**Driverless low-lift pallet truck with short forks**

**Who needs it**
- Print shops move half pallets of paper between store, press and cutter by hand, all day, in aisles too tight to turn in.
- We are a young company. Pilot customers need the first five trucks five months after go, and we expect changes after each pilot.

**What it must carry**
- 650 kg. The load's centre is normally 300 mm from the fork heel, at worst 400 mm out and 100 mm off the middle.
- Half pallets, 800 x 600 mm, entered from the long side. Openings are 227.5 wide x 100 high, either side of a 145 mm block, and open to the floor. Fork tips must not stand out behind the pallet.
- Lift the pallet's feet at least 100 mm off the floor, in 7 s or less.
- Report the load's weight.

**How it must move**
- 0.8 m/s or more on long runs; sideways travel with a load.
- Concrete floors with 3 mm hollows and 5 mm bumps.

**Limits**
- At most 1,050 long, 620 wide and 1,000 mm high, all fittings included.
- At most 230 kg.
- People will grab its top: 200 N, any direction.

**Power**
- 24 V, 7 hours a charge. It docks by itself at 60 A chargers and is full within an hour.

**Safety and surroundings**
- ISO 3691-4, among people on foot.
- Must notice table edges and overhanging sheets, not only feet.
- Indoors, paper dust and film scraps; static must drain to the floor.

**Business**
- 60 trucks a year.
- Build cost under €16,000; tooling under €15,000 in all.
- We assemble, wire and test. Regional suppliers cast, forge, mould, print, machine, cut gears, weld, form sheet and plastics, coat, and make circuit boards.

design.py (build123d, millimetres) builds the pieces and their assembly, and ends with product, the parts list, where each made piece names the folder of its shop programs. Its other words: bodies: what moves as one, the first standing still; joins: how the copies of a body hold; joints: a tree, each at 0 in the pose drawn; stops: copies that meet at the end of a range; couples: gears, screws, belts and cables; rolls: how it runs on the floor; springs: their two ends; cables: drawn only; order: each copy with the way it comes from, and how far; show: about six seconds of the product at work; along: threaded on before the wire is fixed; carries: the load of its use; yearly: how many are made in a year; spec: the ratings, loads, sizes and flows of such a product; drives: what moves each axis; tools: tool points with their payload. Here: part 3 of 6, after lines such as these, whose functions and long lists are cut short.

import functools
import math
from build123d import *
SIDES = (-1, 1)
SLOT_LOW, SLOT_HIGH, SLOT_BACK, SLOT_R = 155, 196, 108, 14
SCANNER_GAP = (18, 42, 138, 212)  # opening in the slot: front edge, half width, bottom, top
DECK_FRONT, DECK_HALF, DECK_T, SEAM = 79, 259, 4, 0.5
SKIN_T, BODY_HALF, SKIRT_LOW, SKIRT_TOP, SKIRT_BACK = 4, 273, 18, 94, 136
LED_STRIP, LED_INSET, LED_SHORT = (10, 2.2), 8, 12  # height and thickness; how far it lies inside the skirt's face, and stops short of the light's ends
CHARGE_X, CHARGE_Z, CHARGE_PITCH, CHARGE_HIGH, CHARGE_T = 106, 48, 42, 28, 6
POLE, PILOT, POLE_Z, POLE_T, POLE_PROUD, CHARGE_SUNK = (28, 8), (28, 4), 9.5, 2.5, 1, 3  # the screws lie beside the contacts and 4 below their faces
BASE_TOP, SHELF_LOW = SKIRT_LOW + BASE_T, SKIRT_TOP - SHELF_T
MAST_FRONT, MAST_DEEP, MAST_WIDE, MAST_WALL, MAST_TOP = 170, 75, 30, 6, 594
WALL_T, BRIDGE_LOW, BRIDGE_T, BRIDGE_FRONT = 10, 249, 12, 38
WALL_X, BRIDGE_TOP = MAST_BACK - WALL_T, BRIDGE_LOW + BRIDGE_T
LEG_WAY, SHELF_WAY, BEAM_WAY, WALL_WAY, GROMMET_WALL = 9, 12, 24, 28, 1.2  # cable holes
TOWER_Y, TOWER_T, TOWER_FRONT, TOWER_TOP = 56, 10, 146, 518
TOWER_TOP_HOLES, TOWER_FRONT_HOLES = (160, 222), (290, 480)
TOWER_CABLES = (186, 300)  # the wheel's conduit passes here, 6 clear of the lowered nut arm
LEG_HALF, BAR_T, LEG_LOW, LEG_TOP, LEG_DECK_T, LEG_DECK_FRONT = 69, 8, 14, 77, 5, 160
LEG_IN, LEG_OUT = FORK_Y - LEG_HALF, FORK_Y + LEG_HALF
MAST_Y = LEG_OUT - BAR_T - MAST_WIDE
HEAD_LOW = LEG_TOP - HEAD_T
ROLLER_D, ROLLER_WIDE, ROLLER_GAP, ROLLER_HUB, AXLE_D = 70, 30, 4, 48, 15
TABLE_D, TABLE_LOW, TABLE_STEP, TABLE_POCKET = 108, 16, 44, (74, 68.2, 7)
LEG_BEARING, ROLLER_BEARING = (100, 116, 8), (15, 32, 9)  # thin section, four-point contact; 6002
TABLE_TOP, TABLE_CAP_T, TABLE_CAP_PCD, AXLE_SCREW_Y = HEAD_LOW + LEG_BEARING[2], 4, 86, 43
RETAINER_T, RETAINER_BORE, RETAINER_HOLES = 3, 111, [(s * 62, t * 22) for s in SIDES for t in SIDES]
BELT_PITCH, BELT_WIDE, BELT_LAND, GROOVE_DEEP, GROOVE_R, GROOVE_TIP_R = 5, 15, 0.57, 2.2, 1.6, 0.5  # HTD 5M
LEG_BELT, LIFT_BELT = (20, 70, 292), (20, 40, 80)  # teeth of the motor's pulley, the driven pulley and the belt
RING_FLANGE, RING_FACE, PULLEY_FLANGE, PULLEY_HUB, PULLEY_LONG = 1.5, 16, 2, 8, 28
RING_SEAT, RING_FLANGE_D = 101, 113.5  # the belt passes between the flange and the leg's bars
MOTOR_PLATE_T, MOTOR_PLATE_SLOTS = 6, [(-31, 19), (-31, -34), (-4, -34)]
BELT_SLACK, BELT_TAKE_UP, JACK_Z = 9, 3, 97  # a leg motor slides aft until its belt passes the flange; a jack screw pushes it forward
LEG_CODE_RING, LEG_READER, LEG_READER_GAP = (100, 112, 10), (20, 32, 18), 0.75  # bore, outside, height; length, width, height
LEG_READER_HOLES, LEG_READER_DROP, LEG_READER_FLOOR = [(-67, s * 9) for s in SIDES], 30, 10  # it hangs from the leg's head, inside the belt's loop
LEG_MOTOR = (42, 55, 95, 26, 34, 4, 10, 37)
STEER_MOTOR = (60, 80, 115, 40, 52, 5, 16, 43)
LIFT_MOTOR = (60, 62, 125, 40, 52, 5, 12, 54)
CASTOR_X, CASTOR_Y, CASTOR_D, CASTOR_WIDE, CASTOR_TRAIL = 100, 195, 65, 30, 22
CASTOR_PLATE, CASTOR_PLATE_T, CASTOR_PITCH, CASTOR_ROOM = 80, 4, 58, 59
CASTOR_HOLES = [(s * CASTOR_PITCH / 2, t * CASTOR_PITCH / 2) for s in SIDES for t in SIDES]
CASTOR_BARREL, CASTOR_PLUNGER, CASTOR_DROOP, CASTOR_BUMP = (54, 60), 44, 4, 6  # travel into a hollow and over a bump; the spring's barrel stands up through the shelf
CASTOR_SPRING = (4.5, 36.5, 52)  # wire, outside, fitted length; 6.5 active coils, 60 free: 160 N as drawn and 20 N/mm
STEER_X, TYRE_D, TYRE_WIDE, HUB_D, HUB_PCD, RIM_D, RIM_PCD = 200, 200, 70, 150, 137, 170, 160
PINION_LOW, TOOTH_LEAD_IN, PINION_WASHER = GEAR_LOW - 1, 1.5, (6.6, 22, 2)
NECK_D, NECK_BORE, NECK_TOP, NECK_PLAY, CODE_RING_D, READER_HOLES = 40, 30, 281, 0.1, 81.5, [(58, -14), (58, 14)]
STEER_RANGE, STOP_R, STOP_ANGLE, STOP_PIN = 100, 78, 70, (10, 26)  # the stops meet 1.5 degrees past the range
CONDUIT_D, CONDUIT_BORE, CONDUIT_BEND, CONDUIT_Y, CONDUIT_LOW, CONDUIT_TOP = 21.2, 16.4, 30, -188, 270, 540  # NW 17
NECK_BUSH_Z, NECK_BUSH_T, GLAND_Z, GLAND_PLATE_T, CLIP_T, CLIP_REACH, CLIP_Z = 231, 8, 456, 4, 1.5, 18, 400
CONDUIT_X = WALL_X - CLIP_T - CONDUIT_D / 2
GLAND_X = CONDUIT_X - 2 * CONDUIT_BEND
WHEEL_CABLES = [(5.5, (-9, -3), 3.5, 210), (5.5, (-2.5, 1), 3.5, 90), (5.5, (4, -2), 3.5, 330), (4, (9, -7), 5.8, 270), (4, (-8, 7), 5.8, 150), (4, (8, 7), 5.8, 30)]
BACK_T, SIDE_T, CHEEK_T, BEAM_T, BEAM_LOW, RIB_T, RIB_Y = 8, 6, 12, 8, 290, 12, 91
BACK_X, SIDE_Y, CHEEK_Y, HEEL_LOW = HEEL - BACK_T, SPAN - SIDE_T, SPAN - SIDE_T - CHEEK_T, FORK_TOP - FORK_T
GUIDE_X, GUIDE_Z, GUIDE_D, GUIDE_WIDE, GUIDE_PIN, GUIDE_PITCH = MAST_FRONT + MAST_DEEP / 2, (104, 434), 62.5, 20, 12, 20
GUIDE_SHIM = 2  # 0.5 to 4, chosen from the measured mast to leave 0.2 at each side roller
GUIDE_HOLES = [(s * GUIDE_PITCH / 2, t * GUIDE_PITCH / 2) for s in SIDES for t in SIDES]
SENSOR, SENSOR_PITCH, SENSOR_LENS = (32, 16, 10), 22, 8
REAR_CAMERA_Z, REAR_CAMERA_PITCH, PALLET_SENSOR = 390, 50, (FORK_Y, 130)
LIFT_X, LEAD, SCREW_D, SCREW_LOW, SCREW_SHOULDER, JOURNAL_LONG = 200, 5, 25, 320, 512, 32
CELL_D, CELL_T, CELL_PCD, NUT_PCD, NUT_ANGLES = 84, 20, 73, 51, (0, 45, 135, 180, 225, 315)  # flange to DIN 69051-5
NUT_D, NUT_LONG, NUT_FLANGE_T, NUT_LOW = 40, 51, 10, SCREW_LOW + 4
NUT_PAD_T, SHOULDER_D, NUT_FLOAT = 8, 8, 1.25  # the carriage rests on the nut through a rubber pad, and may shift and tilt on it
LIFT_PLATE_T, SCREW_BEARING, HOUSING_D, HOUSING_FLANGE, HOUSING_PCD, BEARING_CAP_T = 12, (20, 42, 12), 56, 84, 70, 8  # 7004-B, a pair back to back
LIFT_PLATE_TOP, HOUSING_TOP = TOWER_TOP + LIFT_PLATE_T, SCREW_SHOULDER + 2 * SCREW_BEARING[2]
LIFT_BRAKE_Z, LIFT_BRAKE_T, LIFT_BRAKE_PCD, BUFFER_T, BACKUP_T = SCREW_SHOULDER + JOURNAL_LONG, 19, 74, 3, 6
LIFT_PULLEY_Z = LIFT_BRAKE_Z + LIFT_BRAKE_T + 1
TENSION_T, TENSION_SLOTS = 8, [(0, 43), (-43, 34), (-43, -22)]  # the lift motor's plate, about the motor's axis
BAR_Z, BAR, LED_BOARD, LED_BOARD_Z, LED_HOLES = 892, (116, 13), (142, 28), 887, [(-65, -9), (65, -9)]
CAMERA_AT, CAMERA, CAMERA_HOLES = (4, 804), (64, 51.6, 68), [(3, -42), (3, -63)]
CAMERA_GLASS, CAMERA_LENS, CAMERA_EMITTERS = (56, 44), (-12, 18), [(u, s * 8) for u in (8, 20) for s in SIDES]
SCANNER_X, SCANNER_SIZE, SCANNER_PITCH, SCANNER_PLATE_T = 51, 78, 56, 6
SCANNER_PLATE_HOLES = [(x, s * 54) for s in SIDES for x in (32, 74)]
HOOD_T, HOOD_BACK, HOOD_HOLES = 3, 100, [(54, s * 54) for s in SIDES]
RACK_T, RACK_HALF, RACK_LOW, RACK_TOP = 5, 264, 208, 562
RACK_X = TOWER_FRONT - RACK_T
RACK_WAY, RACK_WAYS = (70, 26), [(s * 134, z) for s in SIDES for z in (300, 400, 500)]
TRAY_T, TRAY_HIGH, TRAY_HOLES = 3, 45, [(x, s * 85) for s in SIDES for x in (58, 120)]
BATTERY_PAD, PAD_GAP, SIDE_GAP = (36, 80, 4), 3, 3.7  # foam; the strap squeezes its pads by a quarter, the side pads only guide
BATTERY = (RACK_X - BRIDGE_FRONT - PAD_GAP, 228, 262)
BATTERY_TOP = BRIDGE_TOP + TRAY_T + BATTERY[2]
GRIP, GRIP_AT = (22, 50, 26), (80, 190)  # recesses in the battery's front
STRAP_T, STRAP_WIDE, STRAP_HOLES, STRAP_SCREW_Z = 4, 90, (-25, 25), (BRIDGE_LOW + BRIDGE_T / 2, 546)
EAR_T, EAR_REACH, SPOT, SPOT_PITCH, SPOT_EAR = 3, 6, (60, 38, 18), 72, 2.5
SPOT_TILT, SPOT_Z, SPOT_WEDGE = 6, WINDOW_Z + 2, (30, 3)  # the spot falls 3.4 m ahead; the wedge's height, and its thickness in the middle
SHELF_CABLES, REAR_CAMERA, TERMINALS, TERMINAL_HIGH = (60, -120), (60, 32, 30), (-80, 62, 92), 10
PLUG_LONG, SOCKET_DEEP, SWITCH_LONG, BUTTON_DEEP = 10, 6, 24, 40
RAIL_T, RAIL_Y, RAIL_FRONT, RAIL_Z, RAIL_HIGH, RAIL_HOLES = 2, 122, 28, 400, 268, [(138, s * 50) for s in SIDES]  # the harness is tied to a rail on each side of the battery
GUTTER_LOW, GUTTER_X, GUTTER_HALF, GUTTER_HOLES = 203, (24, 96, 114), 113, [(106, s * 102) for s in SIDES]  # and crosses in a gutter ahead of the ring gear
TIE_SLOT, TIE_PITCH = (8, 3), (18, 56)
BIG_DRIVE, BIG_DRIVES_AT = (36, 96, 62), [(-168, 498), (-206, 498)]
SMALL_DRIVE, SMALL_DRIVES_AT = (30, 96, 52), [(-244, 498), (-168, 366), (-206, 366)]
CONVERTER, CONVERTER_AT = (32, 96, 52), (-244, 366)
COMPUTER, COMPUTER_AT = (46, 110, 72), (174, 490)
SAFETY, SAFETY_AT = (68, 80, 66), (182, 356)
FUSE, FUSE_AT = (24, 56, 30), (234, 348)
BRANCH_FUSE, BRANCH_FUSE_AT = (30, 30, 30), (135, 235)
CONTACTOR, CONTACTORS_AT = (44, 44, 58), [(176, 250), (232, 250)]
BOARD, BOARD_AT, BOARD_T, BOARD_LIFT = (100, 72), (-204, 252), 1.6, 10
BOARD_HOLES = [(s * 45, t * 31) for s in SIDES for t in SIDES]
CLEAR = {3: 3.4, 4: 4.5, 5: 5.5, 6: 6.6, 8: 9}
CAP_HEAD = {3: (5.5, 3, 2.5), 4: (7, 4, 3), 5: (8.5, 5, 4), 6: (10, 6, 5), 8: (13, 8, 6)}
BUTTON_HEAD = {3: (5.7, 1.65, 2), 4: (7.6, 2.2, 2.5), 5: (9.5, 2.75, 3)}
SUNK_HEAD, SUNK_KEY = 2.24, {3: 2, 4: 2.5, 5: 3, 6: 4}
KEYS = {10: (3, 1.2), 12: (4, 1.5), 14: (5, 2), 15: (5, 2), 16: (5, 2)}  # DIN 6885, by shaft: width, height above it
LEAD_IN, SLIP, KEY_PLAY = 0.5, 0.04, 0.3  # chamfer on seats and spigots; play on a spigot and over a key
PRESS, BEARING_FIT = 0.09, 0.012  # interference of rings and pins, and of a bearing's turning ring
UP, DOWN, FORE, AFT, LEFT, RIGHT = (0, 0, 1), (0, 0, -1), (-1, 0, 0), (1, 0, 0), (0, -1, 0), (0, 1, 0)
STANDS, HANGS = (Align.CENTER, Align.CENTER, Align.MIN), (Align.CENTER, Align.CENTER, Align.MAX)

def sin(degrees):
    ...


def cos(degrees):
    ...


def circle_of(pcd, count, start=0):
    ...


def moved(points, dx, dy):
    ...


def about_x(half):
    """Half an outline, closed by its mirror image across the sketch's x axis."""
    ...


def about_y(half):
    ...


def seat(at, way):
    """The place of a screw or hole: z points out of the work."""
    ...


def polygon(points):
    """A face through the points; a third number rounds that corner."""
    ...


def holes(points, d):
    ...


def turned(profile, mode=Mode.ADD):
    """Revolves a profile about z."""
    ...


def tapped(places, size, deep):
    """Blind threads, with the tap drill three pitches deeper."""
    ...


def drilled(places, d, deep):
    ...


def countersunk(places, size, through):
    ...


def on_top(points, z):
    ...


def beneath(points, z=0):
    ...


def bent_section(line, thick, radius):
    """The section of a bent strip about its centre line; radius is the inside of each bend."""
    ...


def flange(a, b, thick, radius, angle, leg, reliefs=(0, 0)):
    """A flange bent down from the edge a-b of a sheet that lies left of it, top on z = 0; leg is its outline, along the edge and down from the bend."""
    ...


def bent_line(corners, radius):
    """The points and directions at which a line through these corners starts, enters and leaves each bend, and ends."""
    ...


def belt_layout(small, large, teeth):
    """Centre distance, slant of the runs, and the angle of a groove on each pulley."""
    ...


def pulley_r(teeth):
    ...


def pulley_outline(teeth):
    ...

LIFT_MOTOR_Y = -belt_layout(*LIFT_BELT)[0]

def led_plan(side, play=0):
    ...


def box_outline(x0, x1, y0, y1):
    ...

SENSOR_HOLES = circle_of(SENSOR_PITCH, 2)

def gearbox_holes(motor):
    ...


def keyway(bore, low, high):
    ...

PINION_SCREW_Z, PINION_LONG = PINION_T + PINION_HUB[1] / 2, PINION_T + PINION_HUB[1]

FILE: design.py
def make_code_ring():
    with BuildPart() as ring:
        turned([(NECK_D / 2, 0), (26, 0), (26, 3), (CODE_RING_D / 2, 3), (CODE_RING_D / 2, 13), (26, 13), (26, 18), (NECK_D / 2, 18)])
    return ring.part


def conduit_edges():
    """Out of the neck, through the left tower, along and up the rear wall, and over to the gland."""
    x, z = TOWER_CABLES
    points = bent_line([(STEER_X, 0, CONDUIT_LOW), (STEER_X, 0, z), (x, 18 - TOWER_Y, z), (x, -TOWER_Y - 28, z), (CONDUIT_X, -TOWER_Y - 60, z), (CONDUIT_X, CONDUIT_Y, z),
                        (CONDUIT_X, CONDUIT_Y, CONDUIT_TOP), (GLAND_X, CONDUIT_Y, CONDUIT_TOP), (GLAND_X, CONDUIT_Y, GLAND_Z + 1.5)], CONDUIT_BEND)
    return [Edge.make_line(a, b) if way.get_angle(then) < 1 else Edge.make_tangent_arc(a, way, b) for (a, way), (b, then) in zip(points, points[1:])]


def in_conduit(r, angle):
    """Points and directions along a cable that lies this far off the conduit's middle."""
    edges, points = conduit_edges(), []
    off, last = Vector(r * cos(angle), r * sin(angle), 0), Vector(UP)
    for edge, share in [(edges[0], 0)] + [(edge, share) for edge in edges for share in ((1,) if edge.geom_type == GeomType.LINE else (0.5, 1))]:
        way = edge % share
        if last.get_angle(way) > 1:
            off = off.rotate(Axis((0, 0, 0), last.cross(way)), last.get_angle(way))
        points.append((edge @ share + off, way))
        last = way
    return points


def make_wheel_conduit():
    """Its corrugations are left off"""
    with BuildPart() as conduit:
        with BuildSketch(Plane((STEER_X, 0, CONDUIT_LOW))):
            Circle(CONDUIT_D / 2)
            Circle(CONDUIT_BORE / 2, mode=Mode.SUBTRACT)
        sweep(path=Wire(conduit_edges()))
    return conduit.part


def make_neck_bush():
    """Grips the cables, so that they turn with the yoke as far as here."""
    with BuildPart() as bush:
        turned([(0, 0), (NECK_BORE / 2 + 0.1, 0, 1), (NECK_BORE / 2 + 0.1, NECK_BUSH_T), (0, NECK_BUSH_T)])
        for d, at, *_ in WHEEL_CABLES:
            drilled(on_top([at], NECK_BUSH_T), d, NECK_BUSH_T)
    return bush.part


def make_conduit_gland():
    ends = [(in_conduit(r, angle)[-1][0], d) for d, _, r, angle in WHEEL_CABLES]
    with BuildPart() as gland:
        add(make_grommet(BEAM_WAY, GLAND_PLATE_T, [(at.X - GLAND_X, at.Y - CONDUIT_Y, d) for at, d in ends]))
        turned([(CONDUIT_D / 2, 1.5), (CONDUIT_D / 2 + 2.5, 1.5), (CONDUIT_D / 2 + 2.5, 12, LEAD_IN), (CONDUIT_D / 2, 12, LEAD_IN)])
    return gland.part


def make_conduit_clip():
    """Its foot on z = 0, the conduit along y."""
    r = CONDUIT_D / 2 + CLIP_T
    with BuildPart() as clip:
        with BuildSketch(Plane.XZ):
            with Locations((0, r)):
                Circle(r)
            add(box_outline(0, CLIP_REACH + 6, 0, 2 * CLIP_T))
            add(box_outline(0, CLIP_REACH + 6, CLIP_T, CLIP_T + 0.05), mode=Mode.SUBTRACT)
            holes([(0, r)], CONDUIT_D)
        extrude(amount=6, both=True)
        drilled([Pos(CLIP_REACH, 0, 2 * CLIP_T)], 5.3, 2 * CLIP_T)
    return clip.part


READER_HIGH = 14


def make_ring_reader():
    with BuildPart() as reader:
        with BuildSketch():
            with Locations((52, 0)):
                RectangleRounded(22, 38, 3)
            Circle(CODE_RING_D / 2 + 0.5, mode=Mode.SUBTRACT)
            holes(READER_HOLES, CLEAR[3])
        extrude(amount=READER_HIGH)
    return reader.part


def make_stop_pin():
    # Sold 0.5 over its size; drawn nearly closed, as it sits
    r, long = (STOP_PIN[0] + PRESS) / 2, STOP_PIN[1]
    with BuildPart() as pin:
        turned([(r - 2, -long), (r, -long, 1), (r, 0, LEAD_IN), (r - 2, 0)])
        Box(2 * r, 1, long, align=(Align.MIN, Align.CENTER, Align.MAX), mode=Mode.SUBTRACT)
    return pin.part


def make_gearmotor(motor):
    """Its flange on z = 0, the plug on its far end."""
    frame, box, long, pilot, _, thread, shaft, _ = motor
    with BuildPart() as case:
        turned([(0, -2), (pilot / 2 - 0.02, -2, LEAD_IN), (pilot / 2 - 0.02, 0), (frame / 2, 0), (frame / 2, box), (0, box)])
        for z, high, corner in ((box - 14, 14, 3), (box, long - 24, frame / 5), (box + long - 24, 24, 4)):
            with BuildSketch(Plane.XY.offset(z)):
                RectangleRounded(frame, frame, corner)
            extrude(amount=high)
        with Locations((0, 0, box + long)):
            Cylinder(7, PLUG_LONG, align=STANDS)
        drilled([seat((0, 0, -2), DOWN)], shaft + 0.2, 14.1)
        drilled(beneath(gearbox_holes(motor)), thread, 2.5 * thread)
    return case.part


def shaft_key(d, low, long):
    wide, proud = KEYS[d]
    with BuildSketch(Plane((0, 0, low + long / 2), x_dir=UP, z_dir=AFT)) as key:
        SlotOverall(long, wide - 0.02)
    extrude(key.sketch, amount=d / 2 + proud)


def make_gearmotor_shaft(motor, key=26):
    d, long = motor[6:]
    with BuildPart() as shaft:
        turned([(0, -long), (d / 2, -long, LEAD_IN), (d / 2, 12), (0, 12)])
        shaft_key(d, 1 - long, key)
    return shaft.part


def make_steering_shaft():
    """A screw in its end draws the pinion up to its collar."""
    d, long = STEER_MOTOR[6:]
    collar = PINION_LOW + PINION_LONG - BRIDGE_TOP
    with BuildPart() as shaft:
        add(make_gearmotor_shaft(STEER_MOTOR, 22))
        turned([(0, collar), (d / 2 + 2, collar), (d / 2 + 2, -2.2), (0, -2.2)])
        drilled(beneath([(0, 0)], -long), 6, 16)
    return shaft.part


# ---------------------------------------------------------------- leg modules, floor on z = 0

TABLE_CAP_HOLES = circle_of(TABLE_CAP_PCD, 4)
TABLE_JOURNAL = (LEG_BEARING[0] + BEARING_FIT) / 2
CODE_SEAT, CODE_STEP = (LEG_CODE_RING[0] - SLIP) / 2, TABLE_LOW + LEG_CODE_RING[2]
TURNTABLE = [(0, TABLE_LOW), (CODE_SEAT, TABLE_LOW, LEAD_IN), (CODE_SEAT, CODE_STEP), (TABLE_D / 2, CODE_STEP, LEAD_IN), (TABLE_D / 2, TABLE_STEP), ((RING_SEAT + PRESS) / 2, TABLE_STEP),
             ((RING_SEAT + PRESS) / 2, HEAD_LOW - 2), (TABLE_JOURNAL, HEAD_LOW - 0.5), (TABLE_JOURNAL, TABLE_TOP, LEAD_IN), (0, TABLE_TOP)]


def make_turntable():
    with BuildPart() as table:
        turned(TURNTABLE)
        with BuildSketch():
            RectangleRounded(*TABLE_POCKET)
        extrude(amount=TABLE_TOP, mode=Mode.SUBTRACT)
        drilled([seat((0, TABLE_D / 2, ROLLER_D / 2), RIGHT)], AXLE_D, TABLE_D)
        drilled(beneath([(0, AXLE_SCREW_Y)], TABLE_LOW), 6, ROLLER_D / 2 - TABLE_LOW)
        tapped(on_top(TABLE_CAP_HOLES, TABLE_TOP), 4, 10)
    return table.part


def toothed_ring_profile(rim):
    bore, neck, top = RING_SEAT / 2, LEG_BEARING[0] / 2 + 2.5, HEAD_LOW - TABLE_STEP
    return [(bore, 0, LEAD_IN), (RING_FLANGE_D / 2, 0), (RING_FLANGE_D / 2, RING_FLANGE), (rim, RING_FLANGE), (rim, RING_FLANGE + RING_FACE), (neck, RING_FLANGE + RING_FACE), (neck, top), (bore, top)]


@functools.cache
def make_toothed_ring():
    with BuildPart() as ring:
        turned(toothed_ring_profile(pulley_r(LEG_BELT[1]) - GROOVE_DEEP - 0.2))
        with BuildSketch(Plane.XY.offset(RING_FLANGE)):
            add(pulley_outline(LEG_BELT[1]))
            holes([(0, 0)], RING_SEAT + 1)
        extrude(amount=RING_FACE)
    return ring.part


def make_bearing_retainer():
    x, y = RETAINER_HOLES[-1]
    with BuildPart() as retainer:
        with BuildSketch():
            Circle(LEG_HALF - BAR_T - 1)
            with Locations((0, -y), (0, y)):
                SlotCenterToCenter(2 * x, 14)
            holes([(0, 0)], RETAINER_BORE)
        extrude(amount=RETAINER_T)
        countersunk(beneath(RETAINER_HOLES), 4, RETAINER_T)
    return retainer.part


def make_table_cap():
    with BuildPart() as cap:
        Cylinder(LEG_BEARING[0] / 2 + 2.5, TABLE_CAP_T, align=STANDS)
        countersunk(on_top(TABLE_CAP_HOLES, TABLE_CAP_T), 4, TABLE_CAP_T)
    return cap.part


def make_leg_reader():
    """Reads the code ring on the turntable; about the steering axis, its top on z = 0."""
    long, wide, high = LEG_READER
    with BuildPart() as reader:
        with BuildSketch():
            with Locations((-(LEG_CODE_RING[1] + long) / 2, 0)):
                RectangleRounded(long, wide, 3)
            Circle(LEG_CODE_RING[1] / 2 + LEG_READER_GAP, mode=Mode.SUBTRACT)
            holes(LEG_READER_HOLES, CLEAR[4])
        extrude(amount=-high)
        drilled(beneath(LEG_READER_HOLES, -high), CAP_HEAD[4][0] + 1, high - LEG_READER_FLOOR)
    return reader.part


def sleeve(long):
    return about_x([(AXLE_D / 2 + 0.1, long / 2), (10, long / 2)])


ROLLER_AXLE = about_x([(0, 51), (AXLE_D / 2 - 0.01, 51, 1)])
ROLLER_SPACER, AXLE_WASHER = sleeve(ROLLER_WIDE - 2 * ROLLER_BEARING[2]), sleeve(ROLLER_GAP / 2)


def make_turned(profile):
    with BuildPart() as piece:
        turned(profile)
    return piece.part


def make_roller_axle():
    return make_turned(ROLLER_AXLE)


def make_roller_spacer():
    return make_turned(ROLLER_SPACER)


def make_axle_washer():
    return make_turned(AXLE_WASHER)


def make_load_roller():
    half, seat_r = ROLLER_WIDE / 2, (ROLLER_BEARING[1] - BEARING_FIT) / 2  # K7
    return make_turned(about_x([(seat_r - 2, half - ROLLER_BEARING[2]), (seat_r, half - ROLLER_BEARING[2]), (seat_r, half, LEAD_IN), (ROLLER_HUB / 2, half), (ROLLER_HUB / 2, half - 0.5), (ROLLER_D / 2, half - 0.5, 2)]))


def make_motor_plate():
    (front, outer), inner, back = MOTOR_PLATE_SLOTS[0], MOTOR_PLATE_SLOTS[1][1], LEG_MOTOR[0] / 2 + 2
    nose = front - BELT_SLACK - 8
    with BuildPart() as plate:
        with BuildSketch():
            add(polygon([(nose, inner - 8, 5), (back, inner - 8, 5), (back, outer + 8, 5), (nose, outer + 8, 5)]))
            holes([(0, 0)], LEG_MOTOR[3] + 0.1)
            holes(gearbox_holes(LEG_MOTOR), CLEAR[4])
            with Locations(*moved(MOTOR_PLATE_SLOTS, (BELT_TAKE_UP - BELT_SLACK) / 2, 0)):
                SlotCenterToCenter(BELT_SLACK + BELT_TAKE_UP, CLEAR[5], mode=Mode.SUBTRACT)
        extrude(amount=MOTOR_PLATE_T)
    return plate.part


def pulley_hub(teeth):
    return 11.5 if teeth < 30 else 18


def make_pulley(teeth, bore):
    """The middle of its teeth on z = 0, its hub above."""
    tip, half, hub = pulley_r(teeth), RING_FACE / 2, pulley_hub(teeth)
    outer, top = half + PULLEY_FLANGE, PULLEY_LONG - half - PULLEY_FLANGE
    with BuildPart() as pulley:
        turned([(0, -outer), (tip + 2.6, -outer), (tip + 2.6, -half), (hub, -half), (hub, half), (tip + 2.6, half), (tip + 2.6, outer), (hub, outer), (hub, top), (0, top)])
        with BuildSketch():
            add(pulley_outline(teeth))
        extrude(amount=half, both=True)
        keyway(bore, -outer, top)
        drilled([seat((hub, 0, top - PULLEY_HUB / 2), AFT)], 4, hub)
    return pulley.part


@functools.cache
def make_belt(small, large, teeth):
    """The small pulley on the origin, the large one on the x axis. The teeth, 3.05 wide and round, are drawn with flats"""
    centres, slant, *_ = belt_layout(small, large, teeth)
    radii, turn = [n * BELT_PITCH / (2 * math.pi) for n in (small, large)], 90 + math.degrees(slant)

    def line(offset):
        a, b = ((x + (r + offset) * cos(turn), (r + offset) * sin(turn)) for x, r in zip((0, centres), radii))
        c, d = (b[0], -b[1]), (a[0], -a[1])
        return Wire([Edge.make_line(a, b), Edge.make_three_point_arc(b, (centres + radii[1] + offset, 0), c), Edge.make_line(c, d), Edge.make_three_point_arc(d, (-radii[0] - offset, 0), a)])

    path, inside = line(0), []
    for k in range(teeth):
        at, way = path @ (k / teeth), path % (k / teeth)
        inward = way.cross(Vector(UP))
        inside += [at + way * u + inward * v for u, v in ((-1.525, BELT_LAND - 0.05), (-0.9, BELT_LAND + 1.85), (0.9, BELT_LAND + 1.85), (1.525, BELT_LAND - 0.05))]
    with BuildPart() as belt:
        extrude(Face(line(1.1), [Wire.make_polygon(inside)]), amount=BELT_WIDE / 2, both=True)
    return belt.part


def make_buffer_pad():
    with BuildPart() as pad:
        with BuildSketch():
            RectangleRounded(60, 20, 3)
        extrude(amount=BUFFER_T)
    return pad.part


# ---------------------------------------------------------------- castors, floor on z = 0

CASTOR_TOP, CASTOR_RACE = SHELF_LOW - CASTOR_PLATE_T, CASTOR_D + 8
BARREL_TOP, BARREL_STEP = SHELF_LOW + CASTOR_BARREL[1], SKIRT_TOP - 2
SPRING_TOP = BARREL_TOP - CASTOR_PLATE_T
SPRING_LOW = SPRING_TOP - CASTOR_SPRING[2]


def make_castor_plate():
    outer, neck, bore = CASTOR_BARREL[0] / 2, CASTOR_PLUNGER / 2 + 0.05, CASTOR_PLUNGER / 2 + 2.05
    with BuildPart() as plate:
        with BuildSketch(Plane.XY.offset(CASTOR_TOP)):
            RectangleRounded(CASTOR_PLATE, CASTOR_PLATE, 11)
            holes(CASTOR_HOLES, CLEAR[8])
            holes([(0, 0)], 2 * neck)
        extrude(amount=CASTOR_PLATE_T)
        turned([(neck, SHELF_LOW), (outer, SHELF_LOW), (outer, BARREL_TOP, 1), (0, BARREL_TOP), (0, SPRING_TOP), (bore, SPRING_TOP), (bore, BARREL_STEP), (neck, BARREL_STEP)])
    return plate.part


def make_castor_plunger():
    """Its foot stops it under the plate, its head on the barrel's step."""
    r, pocket, foot, head, top = CASTOR_PLUNGER / 2, CASTOR_SPRING[1] / 2 + 0.75, CASTOR_TOP - CASTOR_BUMP, BARREL_STEP + CASTOR_DROOP, SPRING_TOP - CASTOR_BUMP - 4
    return make_turned([(0, CASTOR_RACE + 0.1), (28, CASTOR_RACE + 0.1), (28, foot), (r, foot), (r, head), (r + 2, head), (r + 2, top), (pocket, top), (pocket, SPRING_LOW), (0, SPRING_LOW)])


def make_castor_spring():
    wire, outside, fitted = CASTOR_SPRING
    return make_washer(outside - 2 * wire, outside, fitted)

def make_castor_fork():
    inner, axle = CASTOR_WIDE / 2 + 0.5, (CASTOR_TRAIL, CASTOR_D / 2)
    with BuildPart() as fork:
        with BuildSketch(Plane.XZ):
            add(polygon([(-24, CASTOR_RACE - 1), (-24, CASTOR_RACE - 14, 8), (axle[0] - 4, axle[1] - 16, 8), (axle[0] + 14, axle[1] - 6, 8), (24, CASTOR_RACE - 1)]))
        extrude(amount=inner + 4, both=True)
        Box(CASTOR_PLATE, 2 * inner, CASTOR_RACE - 5, align=STANDS, mode=Mode.SUBTRACT)
        turned([(0, CASTOR_RACE - 5), (30, CASTOR_RACE - 5, 1), (30, CASTOR_RACE, 1), (0, CASTOR_RACE)])
        with Locations(Location((axle[0], 0, axle[1]), (90, 0, 0))):
            Cylinder(5, 2 * inner + 12)
    return fork.part


def make_castor_wheel():
    return make_turned(about_x([(5.05, CASTOR_WIDE / 2), (CASTOR_D / 2, CASTOR_WIDE / 2, 3)]))


# ---------------------------------------------------------------- lift

GUIDE_REACH, GUIDE_STUD, GUIDE_THREAD = CHEEK_Y - MAST_Y - MAST_WALL, 42, 13


def make_guide_shim():
    with BuildPart() as shim:
        with BuildSketch():
            Circle(GUIDE_STUD / 2)
            holes(GUIDE_HOLES, CLEAR[6])
            holes([(0, 0)], GUIDE_PIN + 0.5)
        extrude(amount=GUIDE_SHIM)
    return shim.part


def make_guide_stud():
    """The stud of a combined roller, with its side roller; z points into the channel."""
    r, pin = GUIDE_STUD / 2, GUIDE_PIN / 2
    with BuildPart() as stud:
        turned([(0, -7), (pin, -7, 1), (pin, GUIDE_SHIM), (r, GUIDE_SHIM), (r, GUIDE_REACH - 3), (0, GUIDE_REACH - 3)])
        with Locations(Location((0, 0, GUIDE_REACH - 8.2), (0, 90, 0))):
            Cylinder(8, 12)
        drilled(beneath(GUIDE_HOLES, GUIDE_SHIM), 6, GUIDE_THREAD)
    return stud.part


def make_guide_wheel():
    bore, top = GUIDE_STUD / 2 + 0.05, GUIDE_REACH - 3
    return make_turned([(bore, top - GUIDE_WIDE), (GUIDE_D / 2, top - GUIDE_WIDE, 1), (GUIDE_D / 2, top, 1), (bore, top)])


SCREW_END_D, LOCK_NUT_T, LIFT_BRAKE_HOLES = 15, 8, circle_of(LIFT_BRAKE_PCD, 4)
NUT_HOLES, CELL_HOLES = [(NUT_PCD / 2 * cos(a), NUT_PCD / 2 * sin(a)) for a in NUT_ANGLES], circle_of(CELL_PCD, 4, 45)
HOUSING_HOLES, TOWER_HOLES = circle_of(HOUSING_PCD, 4, 45), [(x - LIFT_X, s * (TOWER_Y + TOWER_T / 2)) for s in SIDES for x in TOWER_TOP_HOLES]


def make_ball_screw():
    """Its shoulder on z = 0."""
    low, journal, top = SCREW_LOW - SCREW_SHOULDER, SCREW_BEARING[0] / 2, LIFT_PULLEY_Z + PULLEY_LONG - SCREW_SHOULDER
    with BuildPart() as screw:
        turned([(0, low), (SCREW_D / 2, low, 1), (SCREW_D / 2, 0), (journal, 0), (journal, JOURNAL_LONG, LEAD_IN), (SCREW_END_D / 2, JOURNAL_LONG), (SCREW_END_D / 2, top, LEAD_IN), (0, top)])
        shaft_key(SCREW_END_D, JOURNAL_LONG + 1, 45)
        drilled(beneath([(0, 0)], low), 6, 18)
        socket(6, top, 8)  # holds it while the lock nut is tightened
    return screw.part


def make_ball_nut():
    with BuildPart() as nut:
        turned([(SCREW_D / 2 + 0.05, 0), (31, 0, LEAD_IN), (31, NUT_FLANGE_T), (NUT_D / 2, NUT_FLANGE_T), (NUT_D / 2, NUT_LONG, 1), (SCREW_D / 2 + 0.05, NUT_LONG)])
        Box(70, 48, 2 * NUT_LONG, mode=Mode.INTERSECT)
        drilled(on_top(NUT_HOLES, NUT_FLANGE_T), CLEAR[6], NUT_FLANGE_T)
    return nut.part


def make_load_cell():
    """Its hub stands on the nut's flange and the carriage on its top, so the load presses every joint shut."""
    bore, hub = NUT_D / 2 + 0.05, NUT_PCD / 2 + 4.5
    with BuildPart() as cell:
        turned([(bore, 0, LEAD_IN), (hub, 0), (hub, 1.5), (CELL_D / 2, 1.5), (CELL_D / 2, CELL_T, 0.3), (bore + 1, CELL_T), (bore + 1, CELL_T / 2), (bore, CELL_T / 2)])
        drilled(on_top(CELL_HOLES, CELL_T) + beneath(NUT_HOLES), 6, 13)
    return cell.part


def make_nut_pad():
    """80 Shore A; the full load squeezes it by a tenth."""
    with BuildPart() as pad:
        with BuildSketch():
            Circle(CELL_D / 2 - 1)
            holes([(0, 0)], NUT_D + 4)
            with PolarLocations(CELL_D / 2, len(CELL_HOLES), 45):
                SlotCenterToCenter(CELL_D - CELL_PCD, SHOULDER_D + 2 * NUT_FLOAT, mode=Mode.SUBTRACT)
        extrude(amount=NUT_PAD_T)
    return pad.part


def make_shoulder_screw(long):
    with BuildPart() as screw:
        turned([(0, -long - 11), (3, -long - 11, 0.6), (3, -long), (SHOULDER_D / 2, -long), (SHOULDER_D / 2, 0), (6.5, 0), (6.5, 5.5, LEAD_IN), (0, 5.5)])
        socket(4, 5.5, 3.3)
    return screw.part


def make_backup_washer():
    with BuildPart() as washer:
        with BuildSketch():
            Circle(NUT_D / 2 - 2)
        extrude(amount=BACKUP_T)
        countersunk([Pos(0, 0, BACKUP_T)], 6, BACKUP_T)
    return washer.part


def make_lift_plate():
    front, back, half = TOWER_FRONT + 1 - LIFT_X, WALL_X - 1 - LIFT_X, TOWER_Y + TOWER_T + 6
    clear, end = LIFT_MOTOR[0] / 2 + 2, LIFT_MOTOR_Y + TENSION_SLOTS[-1][1] - 14
    with BuildPart() as plate:
        with BuildSketch():
            add(polygon([(front, half, 6), (front, end, 6), (-clear, end, 6), (-clear, LIFT_MOTOR_Y + clear + BELT_TAKE_UP, 8), (back, LIFT_MOTOR_Y + clear + BELT_TAKE_UP, 6),
                         (back, 6 - TOWER_Y), (back + 8, 14 - TOWER_Y), (back + 8, TOWER_Y - 14), (back, TOWER_Y - 6), (back, half, 6)]))
            holes([(0, 0)], HOUSING_D + 0.2)
            holes(HOUSING_HOLES + moved(TENSION_SLOTS, 0, LIFT_MOTOR_Y), 6)
            holes(TOWER_HOLES, CLEAR[6])
        extrude(amount=LIFT_PLATE_T)
    return plate.part


def make_tension_plate():
    """The lift motor hangs under it, and slides with it to tension the belt."""
    front, half, (_, tip), (_, knee) = TOWER_FRONT + 1 - LIFT_X, LIFT_MOTOR[0] / 2 + 2, *TENSION_SLOTS[:2]
    with BuildPart() as plate:
        with BuildSketch():
            add(polygon([(front, knee + 13, 5), (-22, knee + 13), (-12, tip + 13, 5), (10, tip + 13, 5), (half, half, 5), (half, -half - 3, 8), (front, -half - 3, 5)]))
            holes([(0, 0)], LIFT_MOTOR[3] + 0.1)
            holes(gearbox_holes(LIFT_MOTOR), CLEAR[5])
            with Locations(*TENSION_SLOTS):
                SlotCenterToCenter(2 * BELT_TAKE_UP, CLEAR[6], rotation=90, mode=Mode.SUBTRACT)
        extrude(amount=TENSION_T)
    return plate.part


def bearing_housing_profile():
    """The floor of its seat on z = 0."""
    seat_r, top, under = SCREW_BEARING[1] / 2, 2 * SCREW_BEARING[2], LIFT_PLATE_TOP - SCREW_SHOULDER
    return [(seat_r - 3, -4), (HOUSING_D / 2, -4, 1), (HOUSING_D / 2, under), (HOUSING_FLANGE / 2, under), (HOUSING_FLANGE / 2, top, LEAD_IN), (seat_r, top, LEAD_IN), (seat_r, 0), (seat_r - 3, 0)]


def make_bearing_housing():
    with BuildPart() as housing:
        turned(bearing_housing_profile())
        drilled(on_top(HOUSING_HOLES, 2 * SCREW_BEARING[2]), CLEAR[6], HOUSING_TOP - LIFT_PLATE_TOP)
    return housing.part


def make_bearing_cap():
    """Carries the lift's brake."""
    with BuildPart() as cap:
        with BuildSketch():
            RectangleRounded(HOUSING_FLANGE, HOUSING_FLANGE, 18)
            holes([(0, 0)], SCREW_BEARING[1] - 6)
            holes(LIFT_BRAKE_HOLES, 4)
        extrude(amount=BEARING_CAP_T)
        countersunk(on_top(HOUSING_HOLES, BEARING_CAP_T), 6, BEARING_CAP_T)
    return cap.part


def make_lift_brake_body():
    """Closed, with its own friction plate."""
    r = HOUSING_FLANGE / 2
    with BuildPart() as body:
        turned([(18, 0), (r, 0, LEAD_IN), (r, LIFT_BRAKE_T, LEAD_IN), (12.5, LIFT_BRAKE_T), (12.5, 7), (32, 7), (32, 3), (18, 3)])
        drilled(on_top(LIFT_BRAKE_HOLES, LIFT_BRAKE_T), CLEAR[4], LIFT_BRAKE_T)
        drilled(on_top(LIFT_BRAKE_HOLES, LIFT_BRAKE_T), CAP_HEAD[4][0] + 1, 5)
    return body.part


def make_lift_brake_disc():
    top = LIFT_PULLEY_Z - LIFT_BRAKE_Z
    with BuildPart() as disc:
        turned([(0, 0), (12, 0), (12, 3.1), (31, 3.1), (31, 6.9), (12, 6.9), (12, top), (0, top)])
        keyway(SCREW_END_D, 0, top)
    return disc.part


def make_lock_nut():
    with BuildPart() as nut:
        turned([(SCREW_BEARING[0] / 2, 0), (13, 0), (16, 2), (16, LOCK_NUT_T), (SCREW_BEARING[0] / 2, LOCK_NUT_T)])
        with PolarLocations(16, 4):
            Box(4, 4, 2 * LOCK_NUT_T, mode=Mode.SUBTRACT)
    return nut.part


# ---------------------------------------------------------------- electrics

UNITS = [(BIG_DRIVE, BIG_DRIVES_AT), (SMALL_DRIVE, SMALL_DRIVES_AT), (CONVERTER, [CONVERTER_AT]), (COMPUTER, [COMPUTER_AT]), (SAFETY, [SAFETY_AT]), (FUSE, [FUSE_AT]),
         (BRANCH_FUSE, [BRANCH_FUSE_AT]), (CONTACTOR, CONTACTORS_AT)]
UNIT_HOLES = [(y, z + s * (size[1] / 2 + EAR_REACH)) for size, places in UNITS for y, z in places for s in SIDES]
RACK_HOLES = [(s * (TOWER_Y + TOWER_T / 2), z) for s in SIDES for z in TOWER_FRONT_HOLES]
SCANNER_HOLES = [(s * SCANNER_PITCH / 2, t * SCANNER_PITCH / 2) for s in SIDES for t in SIDES]
SCANNER_LOW, SCANNER_BODY = SKIRT_TOP + SCANNER_PLATE_T, 50
RAIL_SCREWS = [(s * y, RAIL_Z + z) for s in SIDES for y, z in RAIL_HOLES]


def make_electronics_plate():
    gap = LEG_IN + BAR_T + 1
    with BuildPart() as plate:
        with BuildSketch():
            add(polygon(about_y([(gap, BRIDGE_TOP + 1), (gap, RACK_LOW, 5), (RACK_HALF, RACK_LOW, 5), (RACK_HALF, RACK_TOP, 5), (gap - 20, RACK_TOP, 5), (gap - 26, RACK_TOP - 6)])))
            with Locations(*RACK_WAYS):
                SlotOverall(*RACK_WAY, rotation=90, mode=Mode.SUBTRACT)
            holes(UNIT_HOLES + RAIL_SCREWS, 4)
            holes(moved(BOARD_HOLES, *BOARD_AT), 3)
            holes([(y, STRAP_SCREW_Z[1]) for y in STRAP_HOLES], 4)
        extrude(amount=RACK_T)
        countersunk(beneath(RACK_HOLES), 5, RACK_T)
    return plate.part


def make_cable_rail():
    """Drawn in x and z about its middle, its outer face on z = 0; two feet are bent outward at its back."""
    back, half, foot = RACK_X - 2 * RAIL_T, RAIL_HIGH / 2, 13
    reach, start = RAIL_HOLES[0][0] - RAIL_Y - 2 * RAIL_T, back - 3 * RAIL_T
    with BuildPart() as rail:
        with BuildSketch():
            add(polygon([(RAIL_FRONT, -half, 6), (start, -half, 6), (start, half, 6), (RAIL_FRONT, half, 6)]))
            add([box_outline(start, back, z - foot, z + foot) for _, z in RAIL_HOLES])
            with Locations(((RAIL_FRONT + start) / 2, 0)), GridLocations(*TIE_PITCH, 5, 4):
                SlotOverall(*TIE_SLOT, rotation=90, mode=Mode.SUBTRACT)
        extrude(amount=RAIL_T)
        for _, z in RAIL_HOLES:
            add(Pos(0, 0, RAIL_T) * flange((back, z - foot), (back, z + foot), RAIL_T, RAIL_T, 90, [(0, 0), (2 * foot, 0), (2 * foot, reach + 8, 4), (0, reach + 8, 4)]))
            drilled([seat((RACK_X, z, -RAIL_T - reach), AFT)], CLEAR[4], RAIL_T)
    return rail.part


def make_cable_gutter():
    """Hangs under the bridge; its back shuts the cables off from the ring gear."""
    front, back, end = GUTTER_X
    floor, top = GUTTER_LOW + RAIL_T / 2, BRIDGE_LOW - RAIL_T / 2
    with BuildPart() as gutter:
        with BuildSketch(Plane.XZ):
            add(bent_section([(front, floor), (back - RAIL_T / 2, floor), (back - RAIL_T / 2, top), (end, top)], RAIL_T, RAIL_T))
        extrude(amount=GUTTER_HALF, both=True)
        with BuildSketch(Plane.XY.offset(GUTTER_LOW)):
            with Locations(((front + back) / 2 - RAIL_T, 0)), GridLocations(*TIE_PITCH, 4, 4):
                SlotOverall(*TIE_SLOT, rotation=90)
        extrude(amount=RAIL_T, mode=Mode.SUBTRACT)
        drilled(on_top(GUTTER_HOLES, BRIDGE_LOW), CLEAR[4], RAIL_T)
    return gutter.part


def make_battery_tray():
    """Drawn across the truck, from its front edge."""
    mid = BATTERY[1] / 2 + SIDE_GAP + TRAY_T / 2
    with BuildPart() as tray:
        with BuildSketch(Plane.YZ):
            add(bent_section(about_y([(mid, TRAY_HIGH), (mid, TRAY_T / 2)]), TRAY_T, TRAY_T))
        extrude(amount=RACK_X - BRIDGE_FRONT - 1)
        countersunk(on_top(moved(TRAY_HOLES, -BRIDGE_FRONT, 0), TRAY_T), 4, TRAY_T)
    return tray.part


WEDGE_AT = Location(Plane((BRIDGE_FRONT - STRAP_T, 0, SPOT_Z), x_dir=LEFT, z_dir=FORE))
WEDGE_FACE, SPOT_HOLES = Pos(0, 0, SPOT_WEDGE[1]) * Rot(SPOT_TILT, 0, 0), on_top(circle_of(SPOT_PITCH, 2), SPOT_EAR)


def make_battery_strap():
    front, top, back = BRIDGE_FRONT - STRAP_T / 2, BATTERY_TOP + PAD_GAP + STRAP_T / 2, RACK_X - STRAP_T / 2
    with BuildPart() as strap:
        with BuildSketch(Plane.XZ):
            add(bent_section([(front, BRIDGE_LOW - 4), (front, top), (back, top), (back, STRAP_SCREW_Z[1] + 10)], STRAP_T, STRAP_T))
        extrude(amount=STRAP_WIDE / 2, both=True)
        drilled([seat((BRIDGE_FRONT - STRAP_T, y, STRAP_SCREW_Z[0]), FORE) for y in STRAP_HOLES], CLEAR[6], STRAP_T)
        drilled([seat((RACK_X - STRAP_T, y, STRAP_SCREW_Z[1]), FORE) for y in STRAP_HOLES], CLEAR[4], STRAP_T)
        drilled([WEDGE_AT * WEDGE_FACE * spot for spot in SPOT_HOLES], 3, 3 * STRAP_T)
    return strap.part


def make_battery_pad():
    with BuildPart() as pad:
        with BuildSketch():
            RectangleRounded(*BATTERY_PAD[:2], 4)
        extrude(amount=BATTERY_PAD[2])
    return pad.part


def make_scanner_hood():
    """Fills the cover's opening above and behind the scanner, between a hand and the drive wheel."""
    front, half = SCANNER_GAP[0] + 2, SCANNER_GAP[1] - 1.5
    (x, y), side, waist, top = HOOD_HOLES[-1], SCANNER_SIZE / 2 + SEAM, SCANNER_LOW + SCANNER_BODY + SEAM, SLOT_HIGH + 1 + HOOD_T
    with BuildPart() as hood:
        with BuildSketch(Plane.XZ.offset(-side)):
            add(polygon([(x - 10, SCANNER_LOW), (x + 10, SCANNER_LOW), (x + 10, waist - 14, 5), (HOOD_BACK, waist - 14, 3), (HOOD_BACK, waist), (x - 10, waist, 5)]))
        extrude(amount=-HOOD_T)
        with BuildSketch(Plane.XY.offset(SCANNER_LOW)):
            add(polygon([(x - 10, side), (x + 10, side), (x + 10, y + 7, 5), (x - 10, y + 7, 5)]))
            holes([(x, y)], CLEAR[4])
        extrude(amount=HOOD_T)
        mirror(about=Plane.XZ)
        with BuildSketch(Plane.XZ):
            add(polygon([(HOOD_BACK, waist - 3), (HOOD_BACK, top, 5), (front, top), (front, top - HOOD_T), (HOOD_BACK - HOOD_T, top - HOOD_T, 2), (HOOD_BACK - HOOD_T, waist - 3)]))
        extrude(amount=half, both=True)
        with Locations(*[(HOOD_BACK, s * side, waist - 3) for s in SIDES]):
            Box(7, 2 * HOOD_T, 6, align=(Align.MAX, Align.CENTER, Align.CENTER))
    return hood.part


def make_scanner_plate():
    x, y = SCANNER_PLATE_HOLES[-1]
    with BuildPart() as plate:
        with BuildSketch():
            RectangleRounded(SCANNER_SIZE, 2 * y + 18, 6)
            holes(moved(SCANNER_PLATE_HOLES, -SCANNER_X, 0), CLEAR[5])
            holes(moved(HOOD_HOLES, -SCANNER_X, 0), 4)
        extrude(amount=SCANNER_PLATE_T)
        countersunk(beneath(SCANNER_HOLES), 5, SCANNER_PLATE_T)
    return plate.part


def make_signal_board():
    with BuildPart() as board:
        with BuildSketch():
            Rectangle(*BOARD)
            holes(BOARD_HOLES, 3.2)
        extrude(amount=BOARD_T)
    return board.part


def make_light_board():
    with BuildPart() as board:
        with BuildSketch():
            Rectangle(*LED_BOARD)
            holes(LED_HOLES, 3.2)
        extrude(amount=BOARD_T)
    return board.part


def make_unit(size):
    """A drive, controller or switchgear with two ears and a plug strip; z points away from the plate."""
    wide, high, deep = size
    with BuildPart() as unit:
        with BuildSketch():
            RectangleRounded(wide, high + 4 * EAR_REACH, 4)
            holes([(0, s * (high / 2 + EAR_REACH)) for s in SIDES], CLEAR[4])
        extrude(amount=EAR_T)
        Box(wide, high, deep - SOCKET_DEEP, align=STANDS)
        chamfer(unit.edges().group_by(Axis.Z)[-1], 1.5)
        with Locations((0, 0, deep)):
            Box(wide - 10, high - 12, SOCKET_DEEP, align=HANGS)
        if high > 60:
            with Locations(*[(s * wide / 2, 0, z) for s in SIDES for z in range(10, deep - 12, 7)]):
                Box(4, high, 3.5, mode=Mode.SUBTRACT)
    return unit.part


def make_battery():
    with BuildPart() as battery:
        Box(*BATTERY, align=STANDS)
        fillet(battery.edges(), 5)
        with Locations(*[(0, y, BATTERY[2]) for y in TERMINALS]):
            Cylinder(9, TERMINAL_HIGH, align=STANDS)
        deep, wide, high = GRIP
        with BuildSketch(Plane.YZ.offset(-BATTERY[0] / 2)):
            with Locations(*about_y([GRIP_AT])):
                RectangleRounded(wide, high, 6)
        extrude(amount=deep, mode=Mode.SUBTRACT)
        with Locations(*[(deep - BATTERY[0] / 2, y, z) for y, z in about_y([GRIP_AT])]):
            Box(deep - 6, wide - 12, high, align=(Align.MAX, Align.CENTER, Align.MIN), mode=Mode.SUBTRACT)
    return battery.part


def make_scanner():
    with BuildPart() as scanner:
        with BuildSketch():
            RectangleRounded(SCANNER_SIZE, SCANNER_SIZE, 6)
        extrude(amount=SCANNER_BODY)
        top = SLOT_HIGH - 1 - SCANNER_LOW
        turned([(0, SCANNER_BODY), (32, SCANNER_BODY), (32, SCANNER_BODY + 10), (27, SCANNER_BODY + 11), (31, top - 8), (32, top - 8), (32, top, 2), (0, top)])
        drilled(beneath(SCANNER_HOLES), 5, 10)
    return scanner.part


def make_depth_camera():
    """Its window on z = 0."""
    with BuildPart() as camera:
        Box(*CAMERA, align=HANGS)
        fillet(camera.edges().filter_by(Axis.Z), 3)
        chamfer(camera.edges().group_by(Axis.Z)[-1], 1)
        with BuildSketch():
            RectangleRounded(*CAMERA_GLASS, 2)
        extrude(amount=-0.5, mode=Mode.SUBTRACT)
        drilled([Pos(CAMERA_LENS[0], 0)], CAMERA_LENS[1], 1.5)
        drilled(on_top(CAMERA_EMITTERS, 0), 4, 1.5)
        drilled([seat((u, s * CAMERA[1] / 2, w), (0, s, 0)) for s in SIDES for u, w in CAMERA_HOLES], 4, 8)
    return camera.part


def make_rear_camera():
    with BuildPart() as camera:
        Box(*REAR_CAMERA, align=HANGS)
        fillet(camera.edges().filter_by(Axis.Z), 3)
        turned([(0, 0), (10.8, 0), (10.8, BACK_T - 1, LEAD_IN), (7, BACK_T - 1), (7, BACK_T - 2), (0, BACK_T - 2)])
        drilled(on_top(circle_of(REAR_CAMERA_PITCH, 2), 0), 4, 9)
    return camera.part


def make_spot_lamp():
    with BuildPart() as lamp:
        with BuildSketch():
            RectangleRounded(SPOT[0], SPOT[1], 14)
        extrude(amount=SPOT[2])
        with BuildSketch():
            SlotCenterToCenter(SPOT_PITCH, 10)
            holes(circle_of(SPOT_PITCH, 2), CLEAR[3])
        extrude(amount=SPOT_EAR)
        drilled(on_top(circle_of(26, 2), SPOT[2]), 22, 2)
    return lamp.part


def make_spot_wedge():
    """Tilts the lamp toward the floor."""
    with BuildPart() as wedge:
        with BuildSketch():
            RectangleRounded(SPOT_PITCH + 12, SPOT_WEDGE[0], 6)
        extrude(amount=2 * SPOT_WEDGE[1])
        split(bisect_by=Plane(WEDGE_FACE), keep=Keep.BOTTOM)
        drilled([WEDGE_FACE * spot for spot in SPOT_HOLES], CLEAR[3], 3 * SPOT_WEDGE[1])
    return wedge.part


def make_sounder():
    with BuildPart() as sounder:
        with BuildSketch():
            RectangleRounded(36, 16, 6)
        extrude(amount=7)
        drilled(on_top([(x, 0) for x in (-8, 0, 8)], 7), 3, 1)
    return sounder.part


CONTACT_LOW = CHARGE_T + POLE_PROUD - POLE_T
POLES_AT, PILOT_AT, CHARGE_SCREWS = on_top([(0, s * POLE_Z) for s in SIDES], CONTACT_LOW), Pos(0, 0, CONTACT_LOW), on_top(circle_of(CHARGE_PITCH, 2), CHARGE_T - CHARGE_SUNK)


def make_charging_contact(size):
    with BuildPart() as contact:
        Box(*size, POLE_T, align=STANDS)
        chamfer(contact.edges().group_by(Axis.Z)[-1], 0.8)
    return contact.part


def make_charging_plate():
    """The insulating body, with its terminals behind."""
    with BuildPart() as plate:
        with BuildSketch():
            RectangleRounded(CHARGE_PITCH + 12, CHARGE_HIGH, 4)
        extrude(amount=CHARGE_T)
        Box(27, 22, SKIN_T + 12, align=HANGS)
        for places, size in ((POLES_AT, POLE), ([PILOT_AT], PILOT)):
            with Locations(*places):
                Box(size[0] - PRESS, size[1] - PRESS, POLE_T, align=STANDS, mode=Mode.SUBTRACT)
        drilled([place * Pos(0, 0, CHARGE_SUNK) for place in CHARGE_SCREWS], 9, CHARGE_SUNK)
        countersunk(CHARGE_SCREWS, 4, CHARGE_T - CHARGE_SUNK)
    return plate.part


def make_proximity_switch():
    return make_turned([(0, -SWITCH_LONG), (6, -SWITCH_LONG, LEAD_IN), (6, 0, LEAD_IN), (0, 0)])


def make_flat_sensor():
    """Its face on z = 0; the lens stands in a hole of the wall."""
    with BuildPart() as sensor:
        Box(*SENSOR, align=HANGS)
        fillet(sensor.edges().filter_by(Axis.Z), 2)
        Cylinder(SENSOR_LENS / 2, 3, align=STANDS)
        drilled(on_top(SENSOR_HOLES, 0), 3, 7)
    return sensor.part


def make_release_socket():
    return make_turned([(0, -SWITCH_LONG), (6, -SWITCH_LONG, LEAD_IN), (6, 0), (8.5, 0), (8.5, 3, LEAD_IN), (4.5, 3), (4.5, -6), (0, -6)])


def make_aerial():
    return make_turned([(0, -16), (5, -16, LEAD_IN), (5, 0), (14, 0), (14, 7, 2), (0, 7)])


def make_stop_collar():
    return make_turned([(0, -20), (11, -20, LEAD_IN), (11, 0), (15, 0), (15, 9), (0, 9)])


def make_stop_head():
    return make_turned([(0, 9), (15, 9), (17.5, 13), (17.5, 25, 2), (0, 25)])


def make_contact_block():
    with BuildPart() as block:
        Box(20, 36, 26, align=HANGS)
        chamfer(block.edges().group_by(Axis.Z)[0], 2)
    return block.part


def make_panel_button():
    return make_turned([(0, -BUTTON_DEEP), (11, -BUTTON_DEEP, 1), (11, 0), (14, 0), (14, 3, 1), (10, 3), (10, 5, 1), (0, 5)])


def make_main_switch():
    with BuildPart() as switch:
        turned([(0, -BUTTON_DEEP), (11, -BUTTON_DEEP, 1), (11, 0), (14.5, 0), (14.5, 3, 1), (0, 3)])
        with BuildSketch(Plane.XY.offset(3)):
            SlotOverall(24, 6)
        extrude(amount=3)
    return switch.part


def make_grommet(hole, thick, gripped=()):
    """Open, or split and solid round the cables that it grips."""
    r, bore = hole / 2, 0 if gripped else hole / 2 - GROMMET_WALL
    with BuildPart() as grommet:
        turned([(bore, -thick - 2), (r - 0.4, -thick - 2), (r + 0.5, -thick), (r, -thick), (r, 0), (r + 2, 0), (r + 2, 1.5, LEAD_IN), (bore, 1.5)])
        for x, y, d in gripped:
            drilled([Pos(x, y, 1.5)], d, thick + 4)
    return grommet.part


def make_slot_grommet():
    """Lines a slot of the electronics plate, from behind."""
    with BuildPart() as grommet:
        for z, high, lip in ((0, 1.5, 2), (-RACK_T, RACK_T, 0), (-RACK_T - 1, 1, 0.5)):
            with BuildSketch(Plane.XY.offset(z)):
                SlotOverall(*[size + 2 * lip for size in RACK_WAY], rotation=90)
                SlotOverall(*[size - 2 * GROMMET_WALL for size in RACK_WAY], rotation=90, mode=Mode.SUBTRACT)
            extrude(amount=high)
    return grommet.part


def make_led():
    """A sealed strip, bent round the corner."""
    with BuildPart() as led:
        with BuildSketch():
            add(led_plan(1))
        extrude(amount=LED_STRIP[0])
    return led.part


# ---------------------------------------------------------------- standard parts

def socket(key, top, deep):
    with BuildSketch(Plane.XY.offset(top)) as hexagon:
        RegularPolygon(key / 2, 6, major_radius=False)
    extrude(hexagon.sketch, amount=-deep, mode=Mode.SUBTRACT)


@functools.cache
def make_cap_screw(size, long):
    d, high, key = CAP_HEAD[size]
    with BuildPart() as screw:
        turned([(0, -long), (size / 2, -long, size / 10), (size / 2, 0), (d / 2, 0), (d / 2, high, size / 12), (0, high)])
        socket(key, high, 0.55 * high)
    return screw.part


@functools.cache
def make_button_screw(size, long):
    d, high, key = BUTTON_HEAD[size]
    with BuildPart() as screw:
        with BuildSketch(Plane.XZ):
            with BuildLine():
                Polyline((0.2 * d, high), (0, high), (0, -long), (size / 2, -long), (size / 2, 0), (d / 2, 0), (d / 2, 0.15 * high))
                RadiusArc((0.2 * d, high), (d / 2, 0.15 * high), 0.6 * d)
            make_face()
        revolve(axis=Axis.Z)
        socket(key, high, 0.7 * high)
    return screw.part


@functools.cache
def make_sunk_screw(size, long):
    with BuildPart() as screw:
        turned([(0, -long), (size / 2, -long, size / 10), (size / 2, (1 - SUNK_HEAD) * size / 2), (SUNK_HEAD * size / 2, 0), (0, 0)])
        socket(SUNK_KEY[size], 0, 0.45 * size)
    return screw.part


@functools.cache
def make_set_screw(size, long):
    with BuildPart() as screw:
        turned([(0, -long), (size / 2, -long, size / 10), (size / 2, 0), (0, 0)])
        socket(size / 2, 0, 0.4 * long)
    return screw.part


@functools.cache
def make_nut(size, flats, high):
    with BuildPart() as nut:
        with BuildSketch():
            RegularPolygon(flats / 2, 6, major_radius=False)
            holes([(0, 0)], size)
        extrude(amount=high)
    return nut.part


def make_washer(bore, outside, thick):
    return make_turned([(bore / 2, 0), (outside / 2, 0), (outside / 2, thick), (bore / 2, thick)])


def make_standoff(size, long):
    with BuildPart() as standoff:
        with BuildSketch():
            RegularPolygon(CAP_HEAD[size][0] / 2, 6, major_radius=False)
        extrude(amount=long)
        Cylinder(size / 2, 2 * size - 1, align=HANGS)
        drilled([Pos(0, 0, long)], size, 0.7 * long)
    return standoff.part


def make_insert():
    return make_turned([(2, -6), (2.5, -6), (2.5, 0), (2, 0)])
